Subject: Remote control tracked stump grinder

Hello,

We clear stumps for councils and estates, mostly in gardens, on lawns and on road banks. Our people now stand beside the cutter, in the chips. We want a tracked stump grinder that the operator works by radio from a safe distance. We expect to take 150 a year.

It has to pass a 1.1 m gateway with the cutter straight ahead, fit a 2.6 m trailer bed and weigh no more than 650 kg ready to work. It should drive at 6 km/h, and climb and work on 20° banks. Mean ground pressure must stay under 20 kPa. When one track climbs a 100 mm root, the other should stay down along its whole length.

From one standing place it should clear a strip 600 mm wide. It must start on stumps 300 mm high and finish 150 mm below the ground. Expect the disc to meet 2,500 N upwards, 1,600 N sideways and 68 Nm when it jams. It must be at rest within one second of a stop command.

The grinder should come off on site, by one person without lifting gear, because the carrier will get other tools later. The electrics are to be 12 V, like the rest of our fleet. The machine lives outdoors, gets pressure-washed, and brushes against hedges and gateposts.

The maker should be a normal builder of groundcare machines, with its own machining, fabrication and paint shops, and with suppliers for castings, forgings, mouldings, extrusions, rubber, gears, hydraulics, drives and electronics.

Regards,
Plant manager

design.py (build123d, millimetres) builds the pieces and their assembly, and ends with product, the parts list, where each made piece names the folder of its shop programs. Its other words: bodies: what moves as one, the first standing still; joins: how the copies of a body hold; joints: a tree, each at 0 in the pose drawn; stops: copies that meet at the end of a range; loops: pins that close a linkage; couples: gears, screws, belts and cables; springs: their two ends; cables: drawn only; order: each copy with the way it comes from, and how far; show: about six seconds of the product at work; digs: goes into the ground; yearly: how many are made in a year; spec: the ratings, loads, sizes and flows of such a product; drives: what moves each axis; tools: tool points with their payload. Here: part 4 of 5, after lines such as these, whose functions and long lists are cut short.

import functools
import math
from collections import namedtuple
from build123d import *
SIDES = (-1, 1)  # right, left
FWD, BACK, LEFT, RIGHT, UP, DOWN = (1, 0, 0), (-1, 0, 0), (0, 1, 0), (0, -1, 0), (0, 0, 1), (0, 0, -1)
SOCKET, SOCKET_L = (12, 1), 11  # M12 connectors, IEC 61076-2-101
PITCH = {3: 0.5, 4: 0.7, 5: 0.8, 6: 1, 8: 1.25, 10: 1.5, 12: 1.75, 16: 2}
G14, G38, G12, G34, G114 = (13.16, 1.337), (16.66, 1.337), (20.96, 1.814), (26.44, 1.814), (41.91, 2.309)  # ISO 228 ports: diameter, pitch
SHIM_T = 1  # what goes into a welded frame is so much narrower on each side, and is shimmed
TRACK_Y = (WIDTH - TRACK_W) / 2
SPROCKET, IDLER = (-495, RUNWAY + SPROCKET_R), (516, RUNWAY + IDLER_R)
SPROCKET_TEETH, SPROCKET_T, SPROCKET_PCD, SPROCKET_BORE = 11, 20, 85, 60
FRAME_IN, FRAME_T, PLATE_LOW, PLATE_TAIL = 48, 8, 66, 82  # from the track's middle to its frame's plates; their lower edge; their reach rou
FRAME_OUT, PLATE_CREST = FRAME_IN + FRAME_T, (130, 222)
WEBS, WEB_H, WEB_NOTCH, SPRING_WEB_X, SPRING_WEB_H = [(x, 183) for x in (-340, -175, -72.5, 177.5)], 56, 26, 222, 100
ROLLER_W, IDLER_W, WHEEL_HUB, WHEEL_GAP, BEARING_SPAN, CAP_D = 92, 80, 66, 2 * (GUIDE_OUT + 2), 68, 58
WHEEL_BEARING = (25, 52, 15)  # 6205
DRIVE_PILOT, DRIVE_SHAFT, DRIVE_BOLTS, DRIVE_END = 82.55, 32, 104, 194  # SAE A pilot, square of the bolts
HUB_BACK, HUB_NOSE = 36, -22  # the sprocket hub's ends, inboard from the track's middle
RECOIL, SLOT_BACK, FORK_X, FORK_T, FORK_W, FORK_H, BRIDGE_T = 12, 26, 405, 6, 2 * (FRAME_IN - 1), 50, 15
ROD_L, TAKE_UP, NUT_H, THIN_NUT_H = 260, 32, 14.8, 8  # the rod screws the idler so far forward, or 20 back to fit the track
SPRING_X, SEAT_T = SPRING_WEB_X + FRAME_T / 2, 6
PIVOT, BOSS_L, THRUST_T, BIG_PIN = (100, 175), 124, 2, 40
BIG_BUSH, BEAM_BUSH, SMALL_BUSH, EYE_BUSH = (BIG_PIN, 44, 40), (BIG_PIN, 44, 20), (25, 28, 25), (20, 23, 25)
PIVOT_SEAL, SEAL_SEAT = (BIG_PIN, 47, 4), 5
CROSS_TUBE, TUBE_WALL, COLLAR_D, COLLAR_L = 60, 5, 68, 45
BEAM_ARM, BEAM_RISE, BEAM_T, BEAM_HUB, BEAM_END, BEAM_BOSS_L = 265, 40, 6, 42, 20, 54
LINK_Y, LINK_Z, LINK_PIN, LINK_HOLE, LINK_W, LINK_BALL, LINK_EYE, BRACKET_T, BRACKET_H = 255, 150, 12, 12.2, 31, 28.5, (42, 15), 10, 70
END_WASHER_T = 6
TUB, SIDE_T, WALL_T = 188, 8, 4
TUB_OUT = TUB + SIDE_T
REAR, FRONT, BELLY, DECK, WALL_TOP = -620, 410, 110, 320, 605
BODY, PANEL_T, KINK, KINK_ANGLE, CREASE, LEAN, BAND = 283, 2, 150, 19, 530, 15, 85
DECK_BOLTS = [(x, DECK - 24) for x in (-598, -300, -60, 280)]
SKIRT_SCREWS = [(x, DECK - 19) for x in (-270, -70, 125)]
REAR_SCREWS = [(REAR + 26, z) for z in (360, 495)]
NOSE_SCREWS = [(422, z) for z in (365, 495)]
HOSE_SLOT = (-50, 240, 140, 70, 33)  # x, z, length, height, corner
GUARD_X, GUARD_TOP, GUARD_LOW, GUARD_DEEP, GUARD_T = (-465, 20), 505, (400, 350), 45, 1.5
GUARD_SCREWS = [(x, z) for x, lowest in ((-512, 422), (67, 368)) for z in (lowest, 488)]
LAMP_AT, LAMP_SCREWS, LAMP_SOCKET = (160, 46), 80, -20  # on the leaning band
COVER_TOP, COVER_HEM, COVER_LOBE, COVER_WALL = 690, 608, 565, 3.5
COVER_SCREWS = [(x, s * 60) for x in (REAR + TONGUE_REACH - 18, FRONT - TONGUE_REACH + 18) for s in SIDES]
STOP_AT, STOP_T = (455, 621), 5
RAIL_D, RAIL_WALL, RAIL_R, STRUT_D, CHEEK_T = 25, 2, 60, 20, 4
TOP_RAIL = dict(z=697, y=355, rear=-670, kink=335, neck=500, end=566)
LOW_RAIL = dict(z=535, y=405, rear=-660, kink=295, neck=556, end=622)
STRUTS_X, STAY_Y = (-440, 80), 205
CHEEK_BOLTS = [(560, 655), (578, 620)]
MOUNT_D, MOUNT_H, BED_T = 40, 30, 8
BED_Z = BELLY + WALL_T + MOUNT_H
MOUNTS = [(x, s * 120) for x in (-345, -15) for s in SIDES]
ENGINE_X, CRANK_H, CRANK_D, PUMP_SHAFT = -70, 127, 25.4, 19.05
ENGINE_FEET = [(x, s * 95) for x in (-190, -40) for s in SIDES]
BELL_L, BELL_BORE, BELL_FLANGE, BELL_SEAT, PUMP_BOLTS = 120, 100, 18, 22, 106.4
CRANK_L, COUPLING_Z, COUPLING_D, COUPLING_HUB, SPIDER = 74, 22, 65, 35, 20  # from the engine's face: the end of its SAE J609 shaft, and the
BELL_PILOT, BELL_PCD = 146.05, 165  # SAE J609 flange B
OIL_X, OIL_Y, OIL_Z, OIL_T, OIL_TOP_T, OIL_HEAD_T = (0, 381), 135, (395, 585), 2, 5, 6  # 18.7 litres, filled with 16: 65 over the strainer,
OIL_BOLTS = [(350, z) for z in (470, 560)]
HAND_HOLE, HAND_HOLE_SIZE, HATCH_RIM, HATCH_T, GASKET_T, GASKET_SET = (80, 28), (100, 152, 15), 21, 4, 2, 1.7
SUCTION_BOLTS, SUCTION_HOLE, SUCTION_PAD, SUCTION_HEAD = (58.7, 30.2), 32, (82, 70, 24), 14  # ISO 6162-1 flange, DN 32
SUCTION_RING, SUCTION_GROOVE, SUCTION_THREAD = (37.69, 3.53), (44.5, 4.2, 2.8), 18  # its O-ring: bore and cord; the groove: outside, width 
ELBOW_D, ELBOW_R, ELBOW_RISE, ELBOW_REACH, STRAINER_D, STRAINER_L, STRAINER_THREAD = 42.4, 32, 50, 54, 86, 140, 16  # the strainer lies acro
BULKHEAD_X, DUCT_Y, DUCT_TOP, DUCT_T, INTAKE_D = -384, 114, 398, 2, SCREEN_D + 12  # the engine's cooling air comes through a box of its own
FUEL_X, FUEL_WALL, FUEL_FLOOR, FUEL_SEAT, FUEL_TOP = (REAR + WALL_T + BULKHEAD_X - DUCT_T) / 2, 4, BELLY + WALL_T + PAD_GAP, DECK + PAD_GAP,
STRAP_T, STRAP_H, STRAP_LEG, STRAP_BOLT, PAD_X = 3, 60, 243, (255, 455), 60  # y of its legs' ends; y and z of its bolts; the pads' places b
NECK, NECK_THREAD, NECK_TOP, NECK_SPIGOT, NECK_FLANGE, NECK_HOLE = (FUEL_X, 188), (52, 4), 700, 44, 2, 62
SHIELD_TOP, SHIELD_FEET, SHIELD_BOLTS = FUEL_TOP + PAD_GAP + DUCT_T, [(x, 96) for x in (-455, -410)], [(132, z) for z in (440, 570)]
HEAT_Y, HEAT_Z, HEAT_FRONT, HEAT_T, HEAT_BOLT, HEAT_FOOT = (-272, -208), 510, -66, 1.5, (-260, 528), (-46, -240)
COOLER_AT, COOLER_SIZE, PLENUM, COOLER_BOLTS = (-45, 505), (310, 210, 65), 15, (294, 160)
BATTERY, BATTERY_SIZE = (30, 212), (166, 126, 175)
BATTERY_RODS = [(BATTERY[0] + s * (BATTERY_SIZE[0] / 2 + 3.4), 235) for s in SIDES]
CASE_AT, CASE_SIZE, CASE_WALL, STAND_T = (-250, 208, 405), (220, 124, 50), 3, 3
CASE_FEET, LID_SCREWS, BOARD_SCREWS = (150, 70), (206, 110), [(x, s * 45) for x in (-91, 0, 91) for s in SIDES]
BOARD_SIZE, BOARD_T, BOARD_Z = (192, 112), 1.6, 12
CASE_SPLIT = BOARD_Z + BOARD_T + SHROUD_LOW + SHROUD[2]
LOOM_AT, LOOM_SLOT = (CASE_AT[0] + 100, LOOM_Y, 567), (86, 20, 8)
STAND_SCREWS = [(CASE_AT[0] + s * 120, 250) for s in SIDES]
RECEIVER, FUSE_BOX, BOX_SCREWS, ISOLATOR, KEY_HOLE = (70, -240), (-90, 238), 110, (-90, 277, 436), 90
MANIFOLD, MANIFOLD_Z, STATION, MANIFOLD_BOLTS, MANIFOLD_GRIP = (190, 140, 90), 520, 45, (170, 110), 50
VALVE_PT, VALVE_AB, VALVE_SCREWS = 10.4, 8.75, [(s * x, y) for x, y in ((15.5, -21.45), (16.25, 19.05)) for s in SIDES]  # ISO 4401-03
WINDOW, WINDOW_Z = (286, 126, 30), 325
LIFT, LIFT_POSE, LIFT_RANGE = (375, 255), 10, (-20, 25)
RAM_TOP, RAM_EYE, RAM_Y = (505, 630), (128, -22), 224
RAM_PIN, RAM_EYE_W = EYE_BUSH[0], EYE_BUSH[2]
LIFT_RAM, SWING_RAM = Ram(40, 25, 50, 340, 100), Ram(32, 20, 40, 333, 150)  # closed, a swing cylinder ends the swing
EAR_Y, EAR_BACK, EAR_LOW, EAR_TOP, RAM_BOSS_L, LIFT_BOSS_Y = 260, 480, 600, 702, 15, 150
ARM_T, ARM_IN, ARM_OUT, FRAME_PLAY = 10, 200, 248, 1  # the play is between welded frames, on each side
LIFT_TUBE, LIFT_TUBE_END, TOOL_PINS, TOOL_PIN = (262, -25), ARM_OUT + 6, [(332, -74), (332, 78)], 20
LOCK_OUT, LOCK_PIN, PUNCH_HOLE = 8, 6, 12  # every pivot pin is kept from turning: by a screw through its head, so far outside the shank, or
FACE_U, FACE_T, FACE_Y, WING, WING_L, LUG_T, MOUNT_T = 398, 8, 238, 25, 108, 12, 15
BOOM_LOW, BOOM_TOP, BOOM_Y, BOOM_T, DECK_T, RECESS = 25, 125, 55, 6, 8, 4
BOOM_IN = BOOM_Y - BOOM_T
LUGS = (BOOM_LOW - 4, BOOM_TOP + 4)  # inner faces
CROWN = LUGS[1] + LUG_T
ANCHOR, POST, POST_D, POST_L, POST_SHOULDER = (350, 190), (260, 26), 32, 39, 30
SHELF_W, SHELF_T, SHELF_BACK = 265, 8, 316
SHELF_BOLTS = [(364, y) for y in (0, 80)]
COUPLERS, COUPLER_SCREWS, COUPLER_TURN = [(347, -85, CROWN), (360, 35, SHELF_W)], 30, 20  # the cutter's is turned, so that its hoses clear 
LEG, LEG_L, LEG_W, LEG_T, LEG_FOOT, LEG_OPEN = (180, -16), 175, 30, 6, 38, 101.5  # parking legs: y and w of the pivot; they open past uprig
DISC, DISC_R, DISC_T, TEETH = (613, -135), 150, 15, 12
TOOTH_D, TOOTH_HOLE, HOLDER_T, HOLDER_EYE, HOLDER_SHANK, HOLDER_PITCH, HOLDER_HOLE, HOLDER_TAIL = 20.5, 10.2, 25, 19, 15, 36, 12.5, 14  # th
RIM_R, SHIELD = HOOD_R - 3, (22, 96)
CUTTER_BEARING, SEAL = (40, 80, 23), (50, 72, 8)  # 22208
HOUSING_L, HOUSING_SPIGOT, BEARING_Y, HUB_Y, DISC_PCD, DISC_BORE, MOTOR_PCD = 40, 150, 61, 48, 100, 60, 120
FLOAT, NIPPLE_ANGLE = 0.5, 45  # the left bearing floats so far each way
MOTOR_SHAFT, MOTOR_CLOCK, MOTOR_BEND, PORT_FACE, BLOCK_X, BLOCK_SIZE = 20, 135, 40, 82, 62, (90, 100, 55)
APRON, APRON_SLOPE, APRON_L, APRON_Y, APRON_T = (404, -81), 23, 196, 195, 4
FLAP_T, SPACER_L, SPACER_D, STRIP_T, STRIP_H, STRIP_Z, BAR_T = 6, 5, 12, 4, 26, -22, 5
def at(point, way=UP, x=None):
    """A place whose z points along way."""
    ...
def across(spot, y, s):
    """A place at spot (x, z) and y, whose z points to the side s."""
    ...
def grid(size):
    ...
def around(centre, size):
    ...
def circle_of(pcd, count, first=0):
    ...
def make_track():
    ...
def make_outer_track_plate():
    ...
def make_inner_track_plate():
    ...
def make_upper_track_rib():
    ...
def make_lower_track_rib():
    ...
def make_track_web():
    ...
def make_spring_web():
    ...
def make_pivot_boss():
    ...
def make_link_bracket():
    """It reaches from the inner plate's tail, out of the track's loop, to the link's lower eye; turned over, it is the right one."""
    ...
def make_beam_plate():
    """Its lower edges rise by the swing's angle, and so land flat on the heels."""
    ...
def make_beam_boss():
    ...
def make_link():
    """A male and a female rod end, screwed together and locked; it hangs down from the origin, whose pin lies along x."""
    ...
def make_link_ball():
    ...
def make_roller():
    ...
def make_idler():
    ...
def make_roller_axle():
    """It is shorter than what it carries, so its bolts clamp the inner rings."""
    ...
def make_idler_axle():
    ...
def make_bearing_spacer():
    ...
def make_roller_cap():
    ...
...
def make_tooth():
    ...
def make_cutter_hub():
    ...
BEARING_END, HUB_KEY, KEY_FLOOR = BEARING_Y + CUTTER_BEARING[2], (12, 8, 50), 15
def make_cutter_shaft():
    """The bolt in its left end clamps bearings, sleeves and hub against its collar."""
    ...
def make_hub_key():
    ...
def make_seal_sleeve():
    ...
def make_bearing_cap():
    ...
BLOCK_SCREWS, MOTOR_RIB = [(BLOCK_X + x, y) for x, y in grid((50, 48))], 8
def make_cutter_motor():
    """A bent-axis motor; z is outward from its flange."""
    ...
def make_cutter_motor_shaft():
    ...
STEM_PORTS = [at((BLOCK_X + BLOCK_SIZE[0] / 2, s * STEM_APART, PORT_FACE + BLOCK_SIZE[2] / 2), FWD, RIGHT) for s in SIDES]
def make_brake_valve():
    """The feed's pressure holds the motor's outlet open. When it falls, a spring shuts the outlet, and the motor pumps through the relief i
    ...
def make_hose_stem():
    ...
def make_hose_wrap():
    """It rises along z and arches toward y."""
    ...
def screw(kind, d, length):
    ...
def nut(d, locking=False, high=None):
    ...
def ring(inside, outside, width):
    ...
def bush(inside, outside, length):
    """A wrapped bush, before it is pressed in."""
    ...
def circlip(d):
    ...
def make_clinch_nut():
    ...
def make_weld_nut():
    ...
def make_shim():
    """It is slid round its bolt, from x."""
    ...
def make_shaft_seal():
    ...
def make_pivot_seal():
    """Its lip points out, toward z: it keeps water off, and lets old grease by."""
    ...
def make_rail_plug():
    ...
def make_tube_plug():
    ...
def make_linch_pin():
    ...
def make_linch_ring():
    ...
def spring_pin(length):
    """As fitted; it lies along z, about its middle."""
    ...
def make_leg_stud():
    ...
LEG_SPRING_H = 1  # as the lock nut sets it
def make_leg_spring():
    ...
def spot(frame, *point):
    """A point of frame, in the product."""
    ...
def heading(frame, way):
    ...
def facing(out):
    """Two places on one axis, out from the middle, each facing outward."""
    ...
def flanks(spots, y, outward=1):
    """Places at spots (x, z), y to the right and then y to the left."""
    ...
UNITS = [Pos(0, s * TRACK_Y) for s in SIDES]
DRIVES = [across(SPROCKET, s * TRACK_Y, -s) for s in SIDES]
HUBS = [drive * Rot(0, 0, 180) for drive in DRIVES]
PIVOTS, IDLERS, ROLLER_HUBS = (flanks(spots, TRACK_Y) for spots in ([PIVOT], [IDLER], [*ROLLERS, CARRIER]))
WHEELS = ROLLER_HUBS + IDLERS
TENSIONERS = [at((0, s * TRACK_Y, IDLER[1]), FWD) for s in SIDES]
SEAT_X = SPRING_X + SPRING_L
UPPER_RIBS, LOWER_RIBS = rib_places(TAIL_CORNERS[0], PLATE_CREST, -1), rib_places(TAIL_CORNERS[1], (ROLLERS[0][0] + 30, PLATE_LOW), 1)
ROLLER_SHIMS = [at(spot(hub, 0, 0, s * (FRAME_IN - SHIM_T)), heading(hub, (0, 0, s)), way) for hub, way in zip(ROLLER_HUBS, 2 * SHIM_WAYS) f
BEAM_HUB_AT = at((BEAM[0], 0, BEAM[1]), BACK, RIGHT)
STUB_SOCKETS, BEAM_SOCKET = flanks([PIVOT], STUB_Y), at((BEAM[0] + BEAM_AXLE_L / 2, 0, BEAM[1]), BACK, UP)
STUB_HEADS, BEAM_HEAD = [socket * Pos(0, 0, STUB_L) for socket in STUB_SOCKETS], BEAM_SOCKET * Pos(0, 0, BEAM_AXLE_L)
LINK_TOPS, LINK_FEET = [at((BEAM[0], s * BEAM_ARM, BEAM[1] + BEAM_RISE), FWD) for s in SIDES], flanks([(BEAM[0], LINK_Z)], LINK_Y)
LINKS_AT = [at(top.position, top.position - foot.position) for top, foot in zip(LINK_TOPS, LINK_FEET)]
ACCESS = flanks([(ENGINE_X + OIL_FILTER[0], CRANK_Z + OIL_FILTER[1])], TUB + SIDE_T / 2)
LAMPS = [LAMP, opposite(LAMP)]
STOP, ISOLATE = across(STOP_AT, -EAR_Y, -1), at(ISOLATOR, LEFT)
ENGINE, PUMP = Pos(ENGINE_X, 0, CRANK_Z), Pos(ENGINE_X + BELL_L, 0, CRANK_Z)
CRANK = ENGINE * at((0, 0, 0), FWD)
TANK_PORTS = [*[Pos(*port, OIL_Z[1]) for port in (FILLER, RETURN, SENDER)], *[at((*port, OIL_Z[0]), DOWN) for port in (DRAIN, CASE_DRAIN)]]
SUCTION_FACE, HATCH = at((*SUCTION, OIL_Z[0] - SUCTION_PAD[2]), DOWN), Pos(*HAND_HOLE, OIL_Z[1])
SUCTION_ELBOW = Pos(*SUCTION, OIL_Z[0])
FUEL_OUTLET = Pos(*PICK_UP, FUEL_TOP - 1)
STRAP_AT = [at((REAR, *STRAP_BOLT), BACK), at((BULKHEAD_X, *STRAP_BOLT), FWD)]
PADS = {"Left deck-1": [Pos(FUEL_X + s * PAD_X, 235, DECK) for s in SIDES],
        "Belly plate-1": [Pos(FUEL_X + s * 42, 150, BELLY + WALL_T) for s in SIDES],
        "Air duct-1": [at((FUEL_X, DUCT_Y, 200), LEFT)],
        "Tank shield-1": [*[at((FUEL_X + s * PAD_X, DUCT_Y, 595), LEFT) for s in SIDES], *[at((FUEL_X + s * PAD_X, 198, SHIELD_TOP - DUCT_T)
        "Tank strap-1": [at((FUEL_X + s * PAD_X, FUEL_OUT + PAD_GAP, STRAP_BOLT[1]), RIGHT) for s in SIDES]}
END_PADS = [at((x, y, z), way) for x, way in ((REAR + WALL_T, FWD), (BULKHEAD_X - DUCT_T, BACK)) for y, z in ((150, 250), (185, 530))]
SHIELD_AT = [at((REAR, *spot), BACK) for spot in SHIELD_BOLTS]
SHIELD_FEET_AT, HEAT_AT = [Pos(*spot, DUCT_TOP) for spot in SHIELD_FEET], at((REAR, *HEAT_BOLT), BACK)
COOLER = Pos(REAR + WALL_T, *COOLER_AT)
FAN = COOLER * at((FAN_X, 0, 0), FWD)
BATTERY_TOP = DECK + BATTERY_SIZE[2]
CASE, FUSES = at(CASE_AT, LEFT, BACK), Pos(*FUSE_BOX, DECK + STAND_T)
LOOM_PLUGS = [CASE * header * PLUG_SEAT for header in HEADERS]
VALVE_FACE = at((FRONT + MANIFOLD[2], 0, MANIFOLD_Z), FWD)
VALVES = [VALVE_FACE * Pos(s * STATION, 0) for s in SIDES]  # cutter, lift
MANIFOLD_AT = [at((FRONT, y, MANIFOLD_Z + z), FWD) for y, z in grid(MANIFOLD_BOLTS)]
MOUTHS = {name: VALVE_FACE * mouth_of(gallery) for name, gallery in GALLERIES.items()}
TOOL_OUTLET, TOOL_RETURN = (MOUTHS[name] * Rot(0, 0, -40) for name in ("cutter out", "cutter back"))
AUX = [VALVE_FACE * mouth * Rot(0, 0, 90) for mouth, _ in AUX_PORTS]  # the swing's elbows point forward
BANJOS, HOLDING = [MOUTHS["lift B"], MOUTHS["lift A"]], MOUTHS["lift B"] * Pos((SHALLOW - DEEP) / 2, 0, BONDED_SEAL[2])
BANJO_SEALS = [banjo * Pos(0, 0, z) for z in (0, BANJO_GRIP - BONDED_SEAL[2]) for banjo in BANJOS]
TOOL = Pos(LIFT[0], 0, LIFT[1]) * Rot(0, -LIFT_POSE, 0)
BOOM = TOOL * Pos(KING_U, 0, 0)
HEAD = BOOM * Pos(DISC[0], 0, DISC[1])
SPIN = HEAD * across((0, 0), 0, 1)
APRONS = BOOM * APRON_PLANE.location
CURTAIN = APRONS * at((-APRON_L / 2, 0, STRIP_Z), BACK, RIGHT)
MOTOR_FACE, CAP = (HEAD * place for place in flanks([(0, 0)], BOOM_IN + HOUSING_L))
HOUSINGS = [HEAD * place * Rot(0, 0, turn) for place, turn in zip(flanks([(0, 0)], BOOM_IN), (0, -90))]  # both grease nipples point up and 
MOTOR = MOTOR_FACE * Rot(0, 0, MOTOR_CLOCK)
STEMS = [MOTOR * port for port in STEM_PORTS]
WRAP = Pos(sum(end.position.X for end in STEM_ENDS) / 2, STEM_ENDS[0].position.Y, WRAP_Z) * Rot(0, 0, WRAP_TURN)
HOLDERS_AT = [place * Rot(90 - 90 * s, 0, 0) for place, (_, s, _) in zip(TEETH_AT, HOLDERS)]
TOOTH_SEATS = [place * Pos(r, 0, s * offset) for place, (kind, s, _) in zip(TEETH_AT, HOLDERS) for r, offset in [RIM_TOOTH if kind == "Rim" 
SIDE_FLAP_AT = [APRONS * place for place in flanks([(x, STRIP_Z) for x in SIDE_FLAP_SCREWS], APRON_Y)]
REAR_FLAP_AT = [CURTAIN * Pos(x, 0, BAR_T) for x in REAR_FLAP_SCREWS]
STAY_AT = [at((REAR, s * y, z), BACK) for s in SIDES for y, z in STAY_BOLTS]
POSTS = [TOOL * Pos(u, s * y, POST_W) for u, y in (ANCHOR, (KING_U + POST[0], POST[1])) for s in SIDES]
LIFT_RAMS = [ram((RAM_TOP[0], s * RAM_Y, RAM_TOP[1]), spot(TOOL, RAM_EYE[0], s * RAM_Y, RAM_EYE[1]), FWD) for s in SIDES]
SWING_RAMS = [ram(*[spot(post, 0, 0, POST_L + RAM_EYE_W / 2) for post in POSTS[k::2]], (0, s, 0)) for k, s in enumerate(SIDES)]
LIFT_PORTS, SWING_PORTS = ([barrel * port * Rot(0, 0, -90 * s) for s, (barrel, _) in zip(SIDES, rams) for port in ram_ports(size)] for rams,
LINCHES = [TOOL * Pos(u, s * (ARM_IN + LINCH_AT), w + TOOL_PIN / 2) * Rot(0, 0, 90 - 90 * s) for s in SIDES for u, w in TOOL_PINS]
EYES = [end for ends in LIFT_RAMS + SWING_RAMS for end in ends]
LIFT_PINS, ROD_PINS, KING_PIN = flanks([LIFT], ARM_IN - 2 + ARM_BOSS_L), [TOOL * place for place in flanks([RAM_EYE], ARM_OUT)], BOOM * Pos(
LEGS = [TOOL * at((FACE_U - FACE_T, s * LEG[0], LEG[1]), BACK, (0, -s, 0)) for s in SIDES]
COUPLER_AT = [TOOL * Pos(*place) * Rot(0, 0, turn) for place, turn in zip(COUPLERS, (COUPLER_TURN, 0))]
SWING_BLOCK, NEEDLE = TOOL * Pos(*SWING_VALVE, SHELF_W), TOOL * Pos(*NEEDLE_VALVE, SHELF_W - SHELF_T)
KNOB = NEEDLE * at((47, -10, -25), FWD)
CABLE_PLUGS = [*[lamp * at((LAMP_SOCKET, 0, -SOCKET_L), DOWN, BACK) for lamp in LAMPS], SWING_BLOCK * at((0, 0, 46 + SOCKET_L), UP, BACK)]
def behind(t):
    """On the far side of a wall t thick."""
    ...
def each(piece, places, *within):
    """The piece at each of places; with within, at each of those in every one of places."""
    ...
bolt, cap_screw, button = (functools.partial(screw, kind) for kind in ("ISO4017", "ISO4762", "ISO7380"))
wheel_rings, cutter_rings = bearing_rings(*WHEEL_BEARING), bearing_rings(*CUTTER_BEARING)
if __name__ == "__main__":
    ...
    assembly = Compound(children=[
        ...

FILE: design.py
        *each(bolt(12, 30), STUB_SOCKETS, lock_seat(COLLAR_D)),  # Pivot bolt
        *each(make_pin_nipple(), STUB_HEADS + [BEAM_HEAD], Pos(0, 0, PIN_HEAD)),  # Axle nipple
        *each(make_slot_grommet(), flanks([HOSE_SLOT], TUB + SIDE_T / 2)),  # Slot grommet
        at((FRONT - WALL_T / 2, 0, WINDOW_Z), FWD) * make_window_grommet(),  # Window grommet-1
        *each(make_access_plug(), ACCESS),  # Access plug
        # Equaliser
        *each(make_beam_plate(), [BEAM_HUB_AT], Pos(0, 0, LINK_W / 2), Pos(0, 0, -LINK_W / 2 - BEAM_T)),  # Beam plate
        BEAM_HUB_AT * Pos(0, 0, -BEAM_BOSS_L / 2) * make_beam_boss(),  # Beam boss-1
        *each(bush(*BEAM_BUSH), [BEAM_HUB_AT], *facing(BEAM_BOSS_L / 2 - SEAL_SEAT - BEAM_BUSH[2])),  # Beam bush
        *each(make_pivot_seal(), [BEAM_HUB_AT], *facing(BEAM_BOSS_L / 2 - SEAL_SEAT)),  # Beam seal
        *each(make_thrust_washer(), [BEAM_HUB_AT], *facing(BEAM_AXLE_L / 2 - THRUST_T)),  # Beam washer
        BEAM_HEAD * make_beam_axle(),  # Beam axle-1
        BEAM_SOCKET * lock_seat(CROSS_TUBE) * bolt(12, 25),  # Beam bolt-1
        *each(make_link(), LINKS_AT),  # Link
        *each(make_link_ball(), LINK_TOPS + LINK_FEET),  # Link ball
        *each(bolt(LINK_PIN, 60), LINK_TOPS, Pos(0, 0, LINK_W / 2 + BEAM_T)),  # Upper link bolt
        *each(nut(LINK_PIN, True), LINK_TOPS, behind(LINK_W / 2 + BEAM_T)),  # Upper link nut
        *each(bolt(LINK_PIN, 60), LINK_FEET, Pos(0, 0, LINK_W / 2 + BRACKET_T)),  # Lower link bolt
        *each(nut(LINK_PIN, True), LINK_FEET, behind(LINK_W / 2)),  # Lower link nut
        # Track units
        *each(make_track(), UNITS),  # Track
        *each(make_inner_track_plate(), [Pos(0, s * (TRACK_Y - FRAME_IN - FRAME_T / 2)) for s in SIDES]),  # Inner track plate
        *each(make_outer_track_plate(), [Pos(0, s * (TRACK_Y + FRAME_IN + FRAME_T / 2)) for s in SIDES]),  # Outer track plate
        *each(make_upper_track_rib(), UPPER_RIBS),  # Upper track rib
        *each(make_lower_track_rib(), LOWER_RIBS),  # Lower track rib
        *each(make_track_web(), UNITS, *[at((x, 0, z), FWD) for x, z in WEBS]),  # Track web
        *each(make_spring_web(), TENSIONERS, Pos(0, 0, SPRING_WEB_X)),  # Spring web
        *each(make_pivot_boss(), PIVOTS, Pos(0, 0, -BOSS_L / 2)),  # Pivot boss
        *each(bush(*BIG_BUSH), PIVOTS, *facing(BOSS_L / 2 - SEAL_SEAT - BIG_BUSH[2])),  # Pivot bush
        *each(make_pivot_seal(), PIVOTS, *facing(BOSS_L / 2 - SEAL_SEAT)),  # Pivot seal
        *each(make_link_bracket(), [Pos(0, 0, LINK_Z) * Rot(90 - 90 * s, 0, 0) * Pos(0, 0, -LINK_Z) for s in SIDES]),  # Link bracket
        *each(make_track_motor(), DRIVES),  # Track motor
        *each(make_track_motor_shaft(), HUBS),  # Track motor shaft
        *each(bolt(12, 25), DRIVES, *[at((x, y, FRAME_IN), DOWN) for x, y in grid((DRIVE_BOLTS, DRIVE_BOLTS))]),  # Track motor bolt
        *each(make_sprocket_hub(), HUBS),  # Sprocket hub
        *each(make_sprocket(), HUBS),  # Sprocket
        *each(bolt(10, 35), HUBS, *[at((x, y, -SPROCKET_T / 2), DOWN) for x, y in circle_of(SPROCKET_PCD, 6)]),  # Sprocket bolt
        *each(make_end_washer(), HUBS, at((0, 0, HUB_NOSE), DOWN)),  # Hub washer
        *each(bolt(12, 25), HUBS, at((0, 0, HUB_NOSE - END_WASHER_T), DOWN)),  # Hub bolt
        *each(make_roller(), ROLLER_HUBS),  # Roller
        *each(make_idler(), IDLERS),  # Idler
        *each(wheel_rings[0], WHEELS, *facing(BEARING_SPAN / 2 - WHEEL_BEARING[2])),  # Wheel inner ring
        *each(wheel_rings[1], WHEELS, *facing(BEARING_SPAN / 2 - WHEEL_BEARING[2])),  # Wheel outer ring
        *each(make_bearing_spacer(), WHEELS, Pos(0, 0, WHEEL_BEARING[2] - BEARING_SPAN / 2)),  # Bearing spacer
        *each(make_roller_cap(), ROLLER_HUBS, *facing(BEARING_SPAN / 2)),  # Roller cap
        *each(make_idler_cap(), IDLERS, *facing(BEARING_SPAN / 2)),  # Idler cap
        *each(make_roller_axle(), ROLLER_HUBS),  # Roller axle
        *each(make_idler_axle(), IDLERS),  # Idler axle
        *each(make_shim(), ROLLER_SHIMS),  # Roller shim
        *each(bolt(12, 25), ROLLER_HUBS, *facing(FRAME_OUT)),  # Roller bolt
        *each(ring(13, 37, 3), IDLERS, *facing(FRAME_OUT + FRAME_PLAY)),  # Idler washer
        *each(bolt(12, 25), IDLERS, *facing(FRAME_OUT + FRAME_PLAY + 3)),  # Idler bolt
        *each(make_fork_cheek(), UNITS, *[Pos(FORK_X, s * (FORK_W - FORK_T) / 2, IDLER[1]) for s in SIDES]),  # Fork cheek
        *each(make_fork_bridge(), TENSIONERS, Pos(0, 0, FORK_X)),  # Fork bridge
        *each(screw("ROD", 16, ROD_L), TENSIONERS, Pos(0, 0, FORK_X + BRIDGE_T + TAKE_UP)),  # Tension rod
        *each(nut(16), TENSIONERS, Pos(0, 0, SEAT_X + SEAT_T)),  # Tension nut
        *each(nut(16, high=THIN_NUT_H), TENSIONERS, Pos(0, 0, FORK_X - THIN_NUT_H), Pos(0, 0, SEAT_X + SEAT_T + NUT_H)),  # Jam nut
        *each(nut(16, True), TENSIONERS, at((0, 0, SPRING_X - FRAME_T), DOWN)),  # Stop nut
        *each(make_spring_seat(), TENSIONERS, Pos(0, 0, SEAT_X)),  # Spring seat
        *each(make_tension_spring(), TENSIONERS, Pos(0, 0, SPRING_X)),  # Tension spring
        # Body
        make_right_deck(),  # Right deck-1
        make_left_deck(),  # Left deck-1
        *each(make_clinch_nut(), flanks(SKIRT_SCREWS, BODY), behind(WALL_T)),  # Skirt nut
        *each(make_clinch_nut(), [Pos(x, y, DECK) for x, y in DECK_SCREWS], behind(WALL_T)),  # Deck clinch nut
        *each(bolt(8, 25), flanks(DECK_BOLTS, TUB, -1)),  # Deck bolt
        *each(nut(8, True), flanks(DECK_BOLTS, TUB_OUT + WALL_T)),  # Deck nut
        make_right_panel(),  # Right panel-1
        make_left_panel(),  # Left panel-1
        *each(button(6, 12), flanks(SKIRT_SCREWS + REAR_SCREWS, BODY + PANEL_T)),  # Panel screw
        *each(button(6, 10), flanks(NOSE_SCREWS, TUB_OUT + PANEL_T)),  # Nose screw
        *each(make_clinch_nut(), flanks(GUARD_SCREWS, BODY, -1)),  # Panel nut
        make_right_guard(),  # Right guard-1
        make_left_guard(),  # Left guard-1
        *each(button(6, 10), flanks(GUARD_SCREWS, BODY + PANEL_T + GUARD_T)),  # Guard screw
        LAMPS[0] * make_right_lamp(),  # Right lamp-1
        LAMPS[1] * make_left_lamp(),  # Left lamp-1
        *each(cap_screw(4, 10), LAMPS, *[at((s * LAMP_SCREWS / 2, 0, -PANEL_T), DOWN) for s in SIDES]),  # Lamp screw
        make_top_cover(),  # Top cover-1
        *each(ring(6.4, 18, 1.6), [Pos(x, y, COVER_TOP) for x, y in COVER_SCREWS]),  # Cover washer
        *each(button(6, 16), [Pos(x, y, COVER_TOP + 1.6) for x, y in COVER_SCREWS]),  # Cover screw
        Pos(0, 0, TOP_RAIL["z"]) * make_top_rail(),  # Top rail-1
        Pos(0, 0, LOW_RAIL["z"]) * make_lower_rail(),  # Lower rail-1
        *each(make_rail_strut(), [at((x, s * STRUT_MIDDLE[0], STRUT_MIDDLE[1]), (0, s * STRUT_WAY[0], STRUT_WAY[1])) for s in SIDES for x in STRUTS_X]),  # Rail strut
        *each(make_rail_cheek(), [Pos(0, s * (EAR_Y + CHEEK_T / 2)) for s in SIDES]),  # Rail cheek
        make_right_rail_stay(),  # Right rail stay-1
        make_left_rail_stay(),  # Left rail stay-1
        *each(make_rail_plug(), [at((rail["end"], s * RAIL_END_Y, rail["z"]), FWD) for rail in (TOP_RAIL, LOW_RAIL) for s in SIDES]),  # Rail plug
        *each(bolt(8, 12), flanks(CHEEK_BOLTS, EAR_Y + CHEEK_T)),  # Cheek bolt
        *each(bolt(8, 16), STAY_AT, Pos(0, 0, CHEEK_T)),  # Stay bolt
        *each(make_weld_nut(), STAY_AT, behind(WALL_T)),  # Stay nut
        # Power unit and tanks
        Pos(0, 0, BED_Z) * make_engine_plate(),  # Engine plate-1
        *each(make_engine_mount(), [Pos(x, y, BED_Z - MOUNT_H) for x, y in MOUNTS]),  # Engine mount
        *each(bolt(8, 16), [Pos(x, y, BED_Z + BED_T) for x, y in MOUNTS]),  # Mount bolt
        *each(bolt(8, 12), [at((x, y, BELLY), DOWN) for x, y in MOUNTS]),  # Belly bolt
        ENGINE * make_engine(),  # Engine-1
        ENGINE * make_silencer(),  # Silencer-1
        CRANK * make_crankshaft(),  # Crankshaft-1
        *each(bolt(10, 25), [at((ENGINE_X + x, y, BED_Z), DOWN) for x, y in ENGINE_FEET]),  # Engine bolt
        CRANK * make_coupling(),  # Coupling-1
        CRANK * at((CRANK_D / 2 + 2.8 + 16, 0, SET_SCREW_Z), FWD) * screw("ISO4026", 8, 16),  # Set screw-1
        CRANK * make_bell_housing(),  # Bell housing-1
        *each(bolt(10, 35), [CRANK * Pos(x, y, BELL_FLANGE) for x, y in circle_of(BELL_PCD, 4, 45)]),  # Bell bolt
        PUMP * make_pump(),  # Pump-1
        CRANK * Pos(0, 0, BELL_L) * make_pump_shaft(),  # Pump shaft-1
        *each(cap_screw(10, 30), [CRANK * Pos(x, y, BELL_L + 13) for x, y in circle_of(PUMP_BOLTS, 2)]),  # Pump bolt
        make_tank_head(),  # Tank head-1
        make_tank_shell(),  # Tank shell-1
        make_tank_top(),  # Tank top-1
        *each(make_tank_side(), [Pos(0, s * (OIL_Y + OIL_T / 2)) for s in SIDES]),  # Tank side
        make_tank_baffle(),  # Tank baffle-1
        *each(make_tank_boss(), TANK_PORTS),  # Tank boss
        SUCTION_FACE * Pos(0, 0, -SUCTION_PAD[2]) * make_suction_pad(),  # Suction pad-1
        SUCTION_ELBOW * make_suction_elbow(),  # Suction elbow-1
        HATCH * make_hatch_gasket(),  # Hatch gasket-1
        HATCH * Pos(0, 0, GASKET_SET) * make_tank_hatch(),  # Tank hatch-1
        *each(bolt(6, 12), [Pos(x, y, OIL_Z[1] + GASKET_SET + HATCH_T) for x, y in HATCH_BOLTS]),  # Hatch bolt
        TANK_PORTS[0] * Pos(0, 0, TANK_BOSS_H) * make_filler_cap(),  # Filler cap-1
        TANK_PORTS[1] * Pos(0, 0, TANK_BOSS_H) * make_return_filter(),  # Return filter-1
        TANK_PORTS[2] * Pos(0, 0, TANK_BOSS_H) * make_level_switch(),  # Level switch-1
        SUCTION_ELBOW * ELBOW_END * make_suction_strainer(),  # Suction strainer-1
        SUCTION_FACE * make_suction_flange(),  # Suction flange-1
        SUCTION_FACE * Pos(0, 0, SUCTION_GROOVE[2] / 2) * make_suction_ring(),  # Suction O-ring-1
        *each(cap_screw(10, 25), [SUCTION_FACE * Pos(x, y, SUCTION_HEAD) for x, y in grid(SUCTION_BOLTS)]),  # Suction screw
        TANK_PORTS[3] * Pos(0, 0, TANK_BOSS_H) * make_drain_plug(),  # Drain plug-1
        TANK_PORTS[4] * Pos(0, 0, TANK_BOSS_H) * make_case_drain_end(),  # Case drain end-1
        *each(make_shim(), [at(place.position, heading(place, UP), BACK) for place in flanks(OIL_BOLTS, TUB - SHIM_T)]),  # Tank shim
        *each(bolt(8, 30), flanks(OIL_BOLTS, TUB_OUT)),  # Tank bolt
        *each(nut(8, True), flanks(OIL_BOLTS, TUB), behind(SHIM_T + OIL_HEAD_T)),  # Tank nut
        *each(make_tank_pad(), sum(PADS.values(), [])),  # Tank pad
        *each(make_tank_end_pad(), END_PADS),  # Tank end pad
        make_fuel_tank(),  # Fuel tank-1
        Pos(*NECK, FUEL_TOP) * make_filler_neck(),  # Filler neck-1
        FUEL_OUTLET * make_fuel_pickup(),  # Fuel pickup-1
        Pos(*NECK, SHIELD_TOP) * make_filler_grommet(),  # Filler grommet-1
        Pos(*NECK, NECK_TOP) * make_fuel_cap(),  # Fuel cap-1
        make_tank_shield(),  # Tank shield-1
        *each(make_clinch_nut(), SHIELD_AT, behind(WALL_T + DUCT_T)),  # Shield nut
        *each(bolt(6, 12), [*SHIELD_AT, *[place * Pos(0, 0, DUCT_T) for place in SHIELD_FEET_AT]]),  # Shield bolt
        make_tank_strap(),  # Tank strap-1
        *each(make_clinch_nut(), [place * behind(t + STRAP_T) for place, t in zip(STRAP_AT, (WALL_T, DUCT_T))]),  # Strap nut
        STRAP_AT[0] * bolt(6, 12),  # Rear strap bolt-1
        STRAP_AT[1] * bolt(6, 10),  # Front strap bolt-1
        make_heat_shield(),  # Heat shield-1
        *each(bolt(6, 16), [HEAT_AT, Pos(*HEAT_FOOT, DECK + HEAT_T)]),  # Heat shield bolt
        HEAT_AT * behind(WALL_T + HEAT_T) * nut(6, True),  # Heat shield nut-1
        COOLER * make_cooler(),  # Cooler-1
        FAN * make_fan(),  # Fan-1
        *each(bolt(6, 16), [at((REAR, *spot), BACK) for spot in around(COOLER_AT, COOLER_BOLTS)]),  # Cooler bolt
        # Electrics
        Pos(*BATTERY, DECK) * make_battery(),  # Battery-1
        Pos(*BATTERY, BATTERY_TOP) * make_battery_bar(),  # Battery bar-1
        *each(screw("ROD", 6, 200), [Pos(x, y, BATTERY_TOP + 14) for x, y in BATTERY_RODS]),  # Battery rod
        *each(nut(6, True), [Pos(x, y, BATTERY_TOP + STAND_T) for x, y in BATTERY_RODS]),  # Battery nut
        Pos(CASE_AT[0], 0) * make_controller_stand(),  # Controller stand-1
        *each(bolt(6, 12), [Pos(x, y, DECK + STAND_T) for x, y in STAND_SCREWS]),  # Stand bolt
        at(LOOM_AT, FWD, UP) * make_loom_grommet(),  # Loom grommet-1
        CASE * make_controller_case(),  # Controller case-1
        *each(cap_screw(5, 10), [CASE * at((x, y, -STAND_T), DOWN) for x, y in grid(CASE_FEET)]),  # Case screw
        CASE * Pos(0, 0, BOARD_Z) * make_controller_board(),  # Controller board-1
        *each(make_board_header(), [CASE], *HEADERS),  # Board header
        *each(make_loom_plug(), LOOM_PLUGS),  # Loom plug
        *each(make_cable_plug(), CABLE_PLUGS),  # Cable plug
        *each(screw("ISO7045", 3, 8), [CASE * Pos(x, y, BOARD_Z + BOARD_T) for x, y in BOARD_SCREWS]),  # Board screw
        CASE * make_controller_lid(),  # Controller lid-1
        *each(cap_screw(4, 16), [CASE * Pos(x, y, CASE_SIZE[2]) for x, y in grid(LID_SCREWS)]),  # Lid screw
        Pos(*RECEIVER, DECK) * make_receiver(),  # Receiver-1
        *each(cap_screw(6, 16), [Pos(x, y, DECK + 4) for x, y in RECEIVER_SCREWS]),  # Receiver screw
        make_isolator_bracket(),  # Isolator bracket-1
        FUSES * make_fuse_box(),  # Fuse box-1
        *each(cap_screw(6, 16), [Pos(x, y, DECK + STAND_T + 4) for x, y in FUSE_SCREWS]),  # Fuse box screw
        STOP * make_switch_body(),  # Stop switch-1
        STOP * make_stop_head(),  # Stop button-1
        STOP * at((0, 0, -STOP_T), DOWN) * make_switch_nut(),  # Stop ring-1
        ISOLATE * make_switch_body(),  # Isolator-1
        ISOLATE * make_isolator_key(),  # Isolator key-1
        ISOLATE * behind(STAND_T) * make_switch_nut(),  # Isolator ring-1
        # Valves
        VALVE_FACE * make_manifold(),  # Manifold-1
        *each(cap_screw(6, 60), MANIFOLD_AT, Pos(0, 0, MANIFOLD_GRIP)),  # Manifold bolt
        VALVES[0] * make_solenoid_valve(),  # Cutter valve-1
        VALVES[1] * make_solenoid_valve(),  # Lift valve-1
        *each(cap_screw(5, 50), VALVES, *[Pos(x, y, 42) for x, y in VALVE_SCREWS]),  # Valve screw

        *each(make_hose_end(), [MOUTHS[name] for name in ("cutter feed", "lift feed", "lift return", "swing feed")]),  # Hose end
        MOUTHS["cutter return"] * make_return_end(),  # Return end-1
        TOOL_OUTLET * make_hose_elbow(),  # Hose elbow-1
        TOOL_RETURN * make_return_elbow(),  # Return elbow-1
        *each(make_port_elbow(), AUX),  # Service elbow
        HOLDING * make_holding_valve(),  # Holding valve-1
        *each(make_banjo_bolt(), BANJOS, Pos(0, 0, BANJO_GRIP)),  # Banjo bolt
        *each(make_banjo_ring(), BANJO_SEALS),  # Banjo ring
        *each(make_banjo_lip(), BANJO_SEALS),  # Banjo lip
        # Lift
        *each(make_lift_arm(), [TOOL * Pos(0, s * y) for s in SIDES for y in (ARM_IN + ARM_T / 2, ARM_OUT - ARM_T / 2)]),  # Lift arm
        TOOL * across(LIFT_TUBE, 0, 1) * make_lift_tube(),  # Lift tube-1
        *each(make_tube_plug(), [TOOL], *flanks([LIFT_TUBE], LIFT_TUBE_END)),  # Tube plug
        *each(make_arm_boss(), flanks([LIFT], ARM_IN - 2)),  # Arm boss
        *each(bush(*SMALL_BUSH), flanks([LIFT], ARM_IN - 2 + ARM_BOSS_L / 2), *facing(ARM_BOSS_L / 2 - SMALL_BUSH[2])),  # Arm bush
        *each(make_lift_pin(), LIFT_PINS),  # Lift pin
        *each(spring_pin(40), flanks([LIFT], LIFT_LOCK_Y), at((0, 0, 0), FWD)),  # Lift pin lock
        *each(circlip(25), flanks([LIFT], ARM_IN - 2 + ARM_BOSS_L - GRIPS["pivot"], -1)),  # Lift circlip
        *each(make_lift_barrel(), [barrel for barrel, _ in LIFT_RAMS]),  # Lift barrel
        *each(make_lift_rod(), [rod for _, rod in LIFT_RAMS]),  # Lift rod
        *each(make_port_elbow(), LIFT_PORTS),  # Lift elbow
        *each(make_top_pin(), flanks([RAM_TOP], EAR_Y)),  # Top pin
        *each(spring_pin(30), flanks([RAM_TOP], TOP_LOCK_Y), at((0, 0, 0), FWD)),  # Top pin lock
        *each(circlip(20), flanks([RAM_TOP], TUB - 0.5, -1)),  # Top circlip
        *each(make_rod_pin(), ROD_PINS),  # Rod pin
        *each(cap_screw(6, 16), ROD_PINS, Pos(-RAM_PIN / 2 - LOCK_OUT, 0, PIN_HEAD)),  # Rod pin screw
        *each(make_eye_bush(), EYES),  # Eye bush
        *each(make_grease_nipple(), EYES, Pos(0, 0, RAM_PIN)),  # Eye nipple
        *each(make_pin_nipple(), LIFT_PINS + [KING_PIN], Pos(0, 0, PIN_HEAD)),  # Pin nipple
        *each(circlip(20), [TOOL], *flanks([RAM_EYE], ARM_IN - 0.5, -1)),  # Rod circlip
        *each(make_tool_pin(), [TOOL * at((u, s * ARM_IN, w), (0, -s, 0), UP) for s in SIDES for u, w in TOOL_PINS]),  # Tool pin
        *each(make_linch_pin(), LINCHES),  # Linch pin
        *each(make_linch_ring(), LINCHES, Pos(0, 0, 4.5) * Rot(6.5, 0, 0)),  # Linch ring
        # Swing frame
        TOOL * make_face_plate(),  # Face plate-1
        TOOL * Pos(0, 0, LUGS[1]) * make_crown_plate(),  # Crown plate-1
        TOOL * Pos(0, 0, LUGS[0] - LUG_T) * make_lower_lug(),  # Lower lug-1
        *each(make_mount_plate(), [TOOL * Pos(0, s * (ARM_IN + ARM_T + FRAME_PLAY + MOUNT_T / 2)) for s in SIDES]),  # Mount plate
        *each(make_parking_leg(), LEGS),  # Parking leg
        *each(make_leg_stud(), LEGS),  # Leg stud
        *each(make_leg_spring(), LEGS, Pos(0, 0, LEG_T)),  # Leg spring
        *each(nut(8, True), LEGS, Pos(0, 0, LEG_T + LEG_SPRING_H)),  # Leg nut
        *each(make_ram_post(), POSTS[:2]),  # Ram post
        *each(make_boom_post(), POSTS[2:]),  # Boom post
        *each(make_post_bolt(), POSTS, Pos(0, 0, POST_L - POST_SINK)),  # Post bolt
        KING_PIN * make_king_pin(),  # King pin-1
        KING_PIN * Pos(-BIG_PIN / 2 - LOCK_OUT, 0, PIN_HEAD) * cap_screw(6, 16),  # King pin screw-1
        BOOM * Pos(0, 0, CROWN - GRIPS["king"] - CIRCLIPS[BIG_PIN][1]) * circlip(BIG_PIN),  # King circlip-1
        *each(make_thrust_washer(), [BOOM * Pos(0, 0, LUGS[0] + w) for w in (0, THRUST_T + KING_BOSS_L)]),  # King washer
        *each(make_swing_barrel(), [barrel for barrel, _ in SWING_RAMS]),  # Swing barrel
        *each(make_swing_rod(), [rod for _, rod in SWING_RAMS]),  # Swing rod
        *each(make_port_elbow(), SWING_PORTS),  # Swing elbow
        TOOL * make_valve_shelf(),  # Valve shelf-1
        *each(bolt(10, 20), [TOOL * Pos(u, y, CROWN + SHELF_T) for u, y in SHELF_BOLTS]),  # Shelf bolt
        *each(make_twin_coupler(), COUPLER_AT),  # Twin coupler
        *each(cap_screw(6, 45), COUPLER_AT, *[Pos(s * COUPLER_SCREWS / 2, 0, COUPLER_BASE) for s in SIDES]),  # Coupler screw
        SWING_BLOCK * make_swing_valve(),  # Swing valve-1
        *each(bolt(6, 16), [SWING_BLOCK * at((0, s * 30, -SHELF_T), DOWN) for s in SIDES]),  # Swing valve bolt
        NEEDLE * make_needle_valve(),  # Needle valve-1
        KNOB * make_needle_knob(),  # Needle knob-1
        *each(bolt(6, 16), [NEEDLE * Pos(0, s * 18, SHELF_T) for s in SIDES]),  # Needle valve bolt
        # Boom
        *each(make_boom_side(), [BOOM * Pos(0, s * (BOOM_Y - BOOM_T / 2)) for s in SIDES]),  # Boom side
        BOOM * make_boom_top(),  # Boom top-1
        BOOM * make_boom_bottom(),  # Boom bottom-1
        HEAD * make_guard_rim(),  # Guard rim-1
        BOOM * Pos(0, 0, LUGS[0] + THRUST_T) * make_king_boss(),  # King boss-1
        *each(bush(*BIG_BUSH), [BOOM * Pos(0, 0, LUGS[0] + THRUST_T + w) for w in (0, KING_BOSS_L - BIG_BUSH[2])]),  # King bush
        *each(make_bearing_housing(), HOUSINGS),  # Bearing housing
        *each(make_grease_nipple(), HOUSINGS, NIPPLE),  # Grease nipple
        HEAD * Pos(SHIELD[0], -BOOM_Y, SHIELD[1]) * make_motor_shield(),  # Motor shield-1
        *each(make_apron(), [APRONS * Pos(0, s * (APRON_Y + BOOM_Y) / 2) * Rot(0, 0, 90 - 90 * s) for s in SIDES]),  # Apron
        CURTAIN * make_flap_bar(),  # Flap bar-1
        *each(make_side_flap(), [APRONS * Pos(0, s * (APRON_Y + FLAP_T / 2)) for s in SIDES]),  # Side flap
        *each(ring(8.4, SPACER_D, SPACER_L), SIDE_FLAP_AT + REAR_FLAP_AT),  # Flap spacer
        *each(make_side_strip(), [APRONS], *flanks([(0, STRIP_Z)], APRON_Y + SPACER_L)),  # Side strip
        CURTAIN * Pos(0, 0, BAR_T) * make_rear_flap(),  # Rear flap-1
        CURTAIN * Pos(0, 0, BAR_T + SPACER_L) * make_rear_strip(),  # Rear strip-1
        *each(button(8, 25), SIDE_FLAP_AT + REAR_FLAP_AT, Pos(0, 0, SPACER_L + STRIP_T)),  # Flap screw
        *each(nut(8, True), SIDE_FLAP_AT, behind(APRON_T)),  # Side flap nut
        *each(nut(8, True), REAR_FLAP_AT, behind(BAR_T)),  # Rear flap nut
        # Head
        *each(make_shaft_seal(), [SPIN], *facing(BOOM_IN + 0.5)),  # Shaft seal
        *each(make_seal_sleeve(), [SPIN], *facing(HUB_Y)),  # Seal sleeve
        *each(cutter_rings[0], [SPIN], *facing(BEARING_Y)),  # Cutter inner ring
        *each(cutter_rings[1], [SPIN], *facing(BEARING_Y)),  # Cutter outer ring
        SPIN * make_cutter_shaft(),  # Cutter shaft-1
        SPIN * at((KEY_FLOOR, 0, 0), FWD, UP) * make_hub_key(),  # Hub key-1
        HOUSINGS[0] * Pos(0, 0, SHOULDER) * ring(63, CUTTER_BEARING[1] - 0.1, FLOAT),  # Locating ring-1
        SPIN * Pos(0, 0, BEARING_END) * make_end_washer(),  # Shaft washer-1
        SPIN * Pos(0, 0, BEARING_END + END_WASHER_T) * bolt(12, 25),  # Shaft bolt-1
        SPIN * make_cutter_hub(),  # Cutter hub-1
        SPIN * make_cutter_disc(),  # Cutter disc-1
        *each(bolt(12, 30), [SPIN * at((x, y, -DISC_T / 2), DOWN) for x, y in circle_of(DISC_PCD, 6)]),  # Disc bolt
        *each(make_rim_holder(), [place for place, (kind, _, _) in zip(HOLDERS_AT, HOLDERS) if kind == "Rim"]),  # Rim holder
        *each(make_side_holder(), [place for place, (kind, _, _) in zip(HOLDERS_AT, HOLDERS) if kind == "Right"]),  # Right holder
        *each(make_side_holder(), [place for place, (kind, _, _) in zip(HOLDERS_AT, HOLDERS) if kind == "Left"]),  # Left holder
        *each(bolt(12, 30), HOLDERS_AT, *[Pos(r, 0, DISC_T / 2 + HOLDER_SHANK) for r in HOLDER_BOLTS]),  # Holder bolt
        *each(make_tooth(), TOOTH_SEATS, at((0, HOLDER_T / 2, 0), LEFT)),  # Tooth
        *each(nut(10, True), TOOTH_SEATS, at((0, -HOLDER_T / 2, 0), RIGHT)),  # Tooth nut
        CAP * make_bearing_cap(),  # Bearing cap-1
        *each(bolt(10, 25), [CAP * Pos(x, y, 8) for x, y in circle_of(MOTOR_PCD, 4)]),  # Cap bolt
        MOTOR * make_cutter_motor(),  # Cutter motor-1
        MOTOR_FACE * make_cutter_motor_shaft(),  # Cutter motor shaft-1
        *each(cap_screw(10, 30), [MOTOR * Pos(x, y, 16) for x, y in circle_of(MOTOR_PCD, 4, 45)]),  # Motor screw
        MOTOR * make_brake_valve(),  # Brake valve-1
        *each(cap_screw(8, 65), [MOTOR * Pos(x, y, PORT_FACE + BLOCK_SIZE[2]) for x, y in BLOCK_SCREWS]),  # Brake valve screw
        *each(make_hose_stem(), STEMS),  # Hose stem
        WRAP * make_hose_wrap(),  # Hose wrap-1
    ])


# ---------------------------------------------------------------- pieces

RED, DARK_RED, BLACK, BRIGHT, ZINC = "#c8141e paint", "#8c1018 paint", "black paint", "stainless steel", "zinc steel"
S235, S355, C45 = "mild steel S235", "structural steel S355", "steel C45"


def made(material, finish, *names, folder=None, **more):
    return {name: {"folder": folder or name.lower().replace(" ", "_"), "material": material, "finish": finish, **more} for name in names}


def standard(size, *names):
    return {name: {"bought": size} for name in names}


def unit(name, material, parts, but=None):
    """A bought unit: each of its parts has grams, a finish, and then its threads; but names the parts of another material."""
    return {part: {"bought": name, "material": (but or {}).get(part, material), "grams": grams, "finish": finish, **({"threads": sum(threads, [])} if threads else {})} for part, (grams, finish, *threads) in parts.items()}


def thread(size, depth, places, male=False):
    """Threads that run down from each of places."""
    d, pitch = size if isinstance(size, tuple) else (size, PITCH[size])
    return [{"male": male, "d": d, "pitch": pitch, "from": spot(place, 0, 0, 0), "to": spot(place, 0, 0, -depth)} for place in places]


def stud(size, depth):
    return thread(size, depth, [Location()], True)


EYE_THREAD = thread(6, 8, [Pos(0, 0, RAM_PIN)])
LAMP_THREADS = thread(4, 9, [at((s * LAMP_SCREWS / 2, 0, 0), DOWN) for s in SIDES]), thread(SOCKET, PLUG_THREAD + 1, [at((LAMP_SOCKET, 0, -SOCKET_L), DOWN)], True)
PIECES = {
    **made(S355, BLACK, "Frame side", "Stop plate", "Cross tube", "Axle socket", "Lift boss", "Ram boss", "Inner track plate", "Outer track plate", "Track web", "Pivot boss", "Lift arm", "Lift tube", "Arm boss", "Engine plate"),
    **made(S355, BLACK, "Tie tube", "Ear", "Spring web", "Fork bridge", "Link bracket", "Beam plate", "Beam boss", "Beam socket", "Axle brace", "Upper track rib", "Lower track rib"),
    **made(S235, BLACK, "Belly plate", "Front wall", "Rear wall", "Fork cheek", "Tank head", "Tank shell", "Tank top", "Tank side", "Tank baffle", "Tank boss"),
    **made(S235, BLACK, "Suction pad", "Tank hatch", "Bulkhead", "Air duct", "Intake grille", "Tank shield", "Tank strap"),
    **made(S355, RED, "Face plate", "Crown plate", "Lower lug", "Mount plate", "Ram post", "Boom post", "Boom side", "Boom top", "Boom bottom", "Guard rim", "King boss", "Bearing housing", "Motor shield", "Flap bar", "Bearing cap"),
    **made(S235, RED, "Right deck", "Left deck", "Valve shelf", "Apron", "Parking leg"),
    **made("steel DC01", RED, "Right panel", "Left panel"),
    **made("steel DC01", BLACK, "Right guard", "Left guard"),
    **made(S355, DARK_RED, "Cutter disc"),
    **made("wear steel 450 HB", DARK_RED, "Rim holder"),
    **made("wear steel 450 HB", DARK_RED, "Right holder", "Left holder", folder="side_holder"),
    **made(S235, ZINC, "Isolator bracket", "Battery bar", "Controller stand", "Side strip", "Rear strip", "Bearing spacer", "Roller cap", "Idler cap", "Spring seat"),
    **made(S355, ZINC, "Hub washer", "Shaft washer", folder="end_washer"),
    **made("phosphor bronze", "bronze", "Pivot washer", "Beam washer", "King washer", folder="thrust_washer"),
    **made(C45, BLACK, "Roller", "Idler", "Sprocket hub", "Cutter hub"),
    **made(C45, "steel", "Roller axle", "Idler axle"),
    **made("alloy steel 42CrMo4", ZINC, "Top pin", "Rod pin", "Tool pin"),
    **made("alloy steel 42CrMo4", "nickel", "Lift pin", "King pin", "Stub axle", "Beam axle"),
    **made("alloy steel 42CrMo4", "steel", "Cutter shaft", "Seal sleeve"),
    **made("wear steel 450 HB", BLACK, "Sprocket"),
    **made("spring steel", BLACK, "Tension spring"),
    **made("stainless steel 304", BRIGHT, "Top rail", "Lower rail", "Rail strut", "Rail cheek", "Right rail stay", "Left rail stay", "Heat shield"),
    **made("aluminium 6061-T6", "aluminium", "Bell housing", "Manifold"),
    **made("ASA", "#1c1d20 plastic", "Top cover"),
    **made("HDPE", "black plastic", "Fuel tank"),
    **made("rubber NBR", "black rubber", "Hatch gasket"),
    **made("rubber NR", "black rubber", "Side flap", "Rear flap"),
    **made("FR4", "green", "Controller board"),

    **unit("rubber track 200 x 72 x 38, steel cords and cross-pieces", "rubber", {"Track": (23000, "#34332f rubber")}),
    **unit("orbital hydraulic motor 160 cm3, 450 Nm, 32 mm keyed shaft, with spring-applied brake", "cast iron", {
        "Track motor": (9500, BLACK, thread(12, 16, [Pos(x, y, FRAME_OUT + 16) for x, y in grid((DRIVE_BOLTS, DRIVE_BOLTS))])),
        "Track motor shaft": (1100, "steel", thread(12, 26, [at((0, 0, HUB_NOSE + 1), DOWN)]))}, {"Track motor shaft": "steel"}),
    **unit("petrol motor, V-twin engine 627 cm3, 17 kW at 3600 rpm, injection, electronic throttle, 12 V starter, 20 A alternator", "aluminium", {
        "Engine": (38000, "dark grey paint", thread(10, 22, [at((0, y, z), FWD) for y, z in circle_of(BELL_PCD, 4, 45)] + [at((x, y, -CRANK_H), DOWN) for x, y in ENGINE_FEET])),
        "Silencer": (3500, "blackened steel"), "Crankshaft": (780, "steel")}, {"Silencer": "steel", "Crankshaft": "steel"}),
    **unit("jaw coupling size 28, 65 x 90, bores 25.4 and 19.05 with keyways, 95 Nm", "steel", {"Coupling": (1700, "blackened steel", thread(8, 18, [at((COUPLING_D / 2, 0, SET_SCREW_Z), FWD)]))}),
    **unit("pump stack SAE A: 2 piston pumps 10 cm3 with 12 V 1.5 A swash control, gear pumps 11, 2 and 1 cm3 relieved at 210, 140 and 65 bar, DN 32 inlet, brake release", "cast iron", {
        "Pump": (22000, BLACK), "Pump shaft": (300, "steel")}, {"Pump shaft": "steel"}),
    **unit("bent-axis hydraulic motor 20 cm3, 20 mm keyed shaft, 250 bar at both ports, with case drain and 25 bar shaft seal", "cast iron", {
        "Cutter motor": (4900, "grey paint", thread(8, 13, [Pos(x, y, PORT_FACE) for x, y in BLOCK_SCREWS])), "Cutter motor shaft": (290, "steel")}, {"Cutter motor shaft": "steel"}),
    **unit("overrun brake valve G 1/2, 250 bar: outlet spool opened by the feed at 15 bar, cross relief 180 bar, make-up check, case drain port", "steel", {"Brake valve": (3000, BLACK, thread(G12, 14, STEM_PORTS))}),
    **unit("double-acting hydraulic cylinder, bore 40, rod 25, stroke 100, G 1/4, 180 bar", "steel", {
        "Lift barrel": (2300, "grey paint", thread(G14, 11.2, ram_ports(LIFT_RAM)), EYE_THREAD), "Lift rod": (1450, "chrome", EYE_THREAD)}),
    **unit("double-acting hydraulic cylinder, bore 32, rod 20, stroke 150, G 1/4, 180 bar", "steel", {
        "Swing barrel": (1500, RED, thread(G14, 11.2, ram_ports(SWING_RAM)), EYE_THREAD), "Swing rod": (950, "chrome", EYE_THREAD)}),
    **unit("proportional solenoid valve ISO 4401-03, P open to T at rest, 60 L/min, 12 V 30 W", "steel", {"Cutter valve": (1900, "dark grey paint")}),
    **unit("proportional solenoid valve ISO 4401-03, 4/3, P, A and B open to T at rest, 12 V 30 W", "steel", {"Lift valve": (1900, "dark grey paint")}),
    **unit("double load-holding valve G 3/8, banjo mounted, with adjustable relief 10 to 100 bar from the piston side to the rod side's valve line", "steel", {"Holding valve": (1400, ZINC)}),
    **unit("banjo bolt G 3/8", "steel", {"Banjo bolt": (110, ZINC, thread(G38, 11, [Pos(0, 0, -BANJO_GRIP)], True))}),
    **unit("bonded seal G 3/8, 17.28 x 23.8 x 2.03, nitrile, 400 bar", ZINC, {"Banjo ring": (2.25, ZINC), "Banjo lip": (0.173, "black rubber")}, {"Banjo lip": "rubber"}),
    **unit("solenoid valve 4/3 in line, P open to T and A and B shut at rest, 12 V 20 W, relief at 65 bar, M12 socket", "aluminium", {
        "Swing valve": (1500, "aluminium", thread(6, 14, [at((0, s * 30, 0), DOWN) for s in SIDES]), thread(SOCKET, PLUG_THREAD + 1, [Pos(0, 0, 46 + SOCKET_L)], True))}),
    **unit("double needle valve G 1/4 with knob", "steel", {"Needle valve": (800, BLACK, thread(6, 13, [Pos(0, s * 18) for s in SIDES])), "Needle knob": (25, "#18a070 plastic")}, {"Needle knob": "PA6"}),
    **unit("twin flat-face quick coupler ISO 16028 on a block", "steel", {"Twin coupler": (1600, ZINC)}),
    **unit("hose end G 3/8, straight, with ISO 1179 seal", "steel", {"Hose end": (70, ZINC, stud(G38, 11))}),
    **unit("hose end G 3/8, 90 degrees, adjustable, with ISO 1179 seal", "steel", {"Hose elbow": (110, ZINC, stud(G38, 11))}),
    **unit("hose end G 3/4, straight, with ISO 1179 seal", "steel", {"Case drain end": (150, ZINC, stud(G34, 11))}),
    **unit("hose end G 1/2, straight, with ISO 1179 seal", "steel", {"Return end": (110, ZINC, stud(G12, 11))}),
    **unit("hose end G 1/2, 90 degrees, adjustable, with ISO 1179 seal", "steel", {"Return elbow": (160, ZINC, stud(G12, 11))}),
    **unit("hose end G 1/4, 90 degrees, adjustable, with ISO 1179 seal", "steel", {f"{name} elbow": (50, ZINC, stud(G14, 11)) for name in ("Lift", "Swing", "Service")}),
    **unit("hose end G 1/2, swept, adjustable", "steel", {"Hose stem": (240, ZINC, stud(G12, 13))}),
    **unit("spiral hose guard 45 mm", "HDPE", {"Hose wrap": (180, "black plastic")}),
    **unit("filler and breather cap G 3/4 with dipstick", "PA6", {"Filler cap": (120, "black plastic", stud(G34, 13))}),
    **unit("return filter G 3/4, 10 micron, 60 L/min, with bypass and down tube", "aluminium", {"Return filter": (650, "aluminium", stud(G34, 13))}),
    **unit("suction strainer G 1 1/4, 86 x 140, 125 micron, 90 L/min", "steel", {"Suction strainer": (400, ZINC, thread(G114, STRAINER_THREAD + 2, [at((0, 0, -STRAINER_THREAD), DOWN)]))}),
    **unit("weld elbow DN 32, 90 degrees, with a G 1 1/4 male end", S235, {"Suction elbow": (420, "steel", thread(G114, STRAINER_THREAD + 2, [ELBOW_END], True))}),
    **unit("hose flange ISO 6162-1 DN 32 with a 32 mm stem", "steel", {"Suction flange": (480, ZINC)}),
    **unit("oil level switch with temperature sender, G 3/4, 12 V", "brass", {"Level switch": (150, "brass", stud(G34, 13))}),
    **unit("magnetic drain plug G 3/4", "steel", {"Drain plug": (90, ZINC, stud(G34, 13))}),
    **unit("spin-weld filler neck 52 x 4 for a 44 mm hole, HDPE", "HDPE", {"Filler neck": (55, "black plastic", thread(NECK_THREAD, CAP_THREAD + 4, [Pos(0, 0, NECK_TOP - FUEL_TOP)], True))}),
    **unit("vented screw cap for a petrol tank, 52 x 4, with gasket, level gauge and tether", "PA6", {"Fuel cap": (45, "black plastic", thread(NECK_THREAD, CAP_THREAD, [Location()]))}),
    **unit("filler neck grommet with a 52 mm lip, for a 62 mm hole, rubber NBR", "rubber", {"Filler grommet": (6, "black rubber")}),
    **unit("self-adhesive foam pad 40 x 60 x 12, NBR", "foam", {"Tank pad": (3, "black foam")}),
    **unit("self-adhesive foam pad 40 x 100 x 25, NBR", "foam", {"Tank end pad": (11, "black foam")}),
    **unit("self-adhesive foam strip 9 x 11, EPDM, laid in a ring", "foam", {"Intake seal": (10, "black foam")}),
    **unit("push-in fuel elbow for a 14 mm hole, with dip hose and strainer, rubber NBR", "rubber", {"Fuel pickup": (35, "black rubber")}),
    **unit("grease nipple DIN 71412 A M6", "steel", {f"{name} nipple": (3, ZINC, stud(6, 5.5)) for name in ("Grease", "Eye")}),
    **unit("grease nipple DIN 71412 A M8", "steel", {f"{name} nipple": (4, ZINC, stud(PIN_NIPPLE, 5.5)) for name in ("Pin", "Axle")}),
    **unit("shim ring DIN 988 63 x 80 x 0.5", "steel", {"Locating ring": (7, "steel")}),
    **unit("spacer sleeve 8.4 x 12 x 5, zinc steel", "steel", {"Flap spacer": (2, ZINC)}),
    **unit("oil cooler 0.12 kW/K (7 kW at 60 K) with cold bypass and electric fan motor 12 V 100 W", "aluminium", {
        "Cooler": (5500, "blackened steel", thread(6, 14, [at((0, y, z), BACK) for y, z in grid(COOLER_BOLTS)])), "Fan": (200, "black plastic")}, {"Fan": "PA6"}),
    **unit("sealed lead battery 12 V 30 Ah", "PP", {"Battery": (9500, "black plastic")}),
    **unit("sealed case 220 x 124 x 50 with seats for two AMPSEAL headers, IP66", "aluminium", {
        "Controller case": (520, "grey paint", thread(4, 12, [Pos(x, y, CASE_SPLIT) for x, y in grid(LID_SCREWS)]), thread(3, 8, [Pos(x, y, BOARD_Z) for x, y in BOARD_SCREWS]),
                            thread(5, 8, [at((x, y, 0), DOWN) for x, y in grid(CASE_FEET)]))}),
    **unit("lid with gasket for sealed case 220 x 124", "aluminium", {"Controller lid": (260, "grey paint")}),
    **unit("AMPSEAL board header, 23 poles, right angle, keyed, with flange seal, 8 A a pole", "PBT-GF30", {"Board header": (38, "black plastic")}),
    **unit("AMPSEAL plug, 23 poles, keyed and latching, IP67", "PBT-GF30", {"Loom plug": (25, "black plastic")}),
    **unit("angled M12 cable plug, 4 poles, 4 A, IP67", "PA6", {"Cable plug": (14, "black plastic", thread(SOCKET, PLUG_THREAD, [Location()]))}),
    **unit("radio receiver 2.4 GHz, 12 V 0.2 A, serial output and two stop contacts", "PA6", {"Receiver": (400, "black plastic")}),
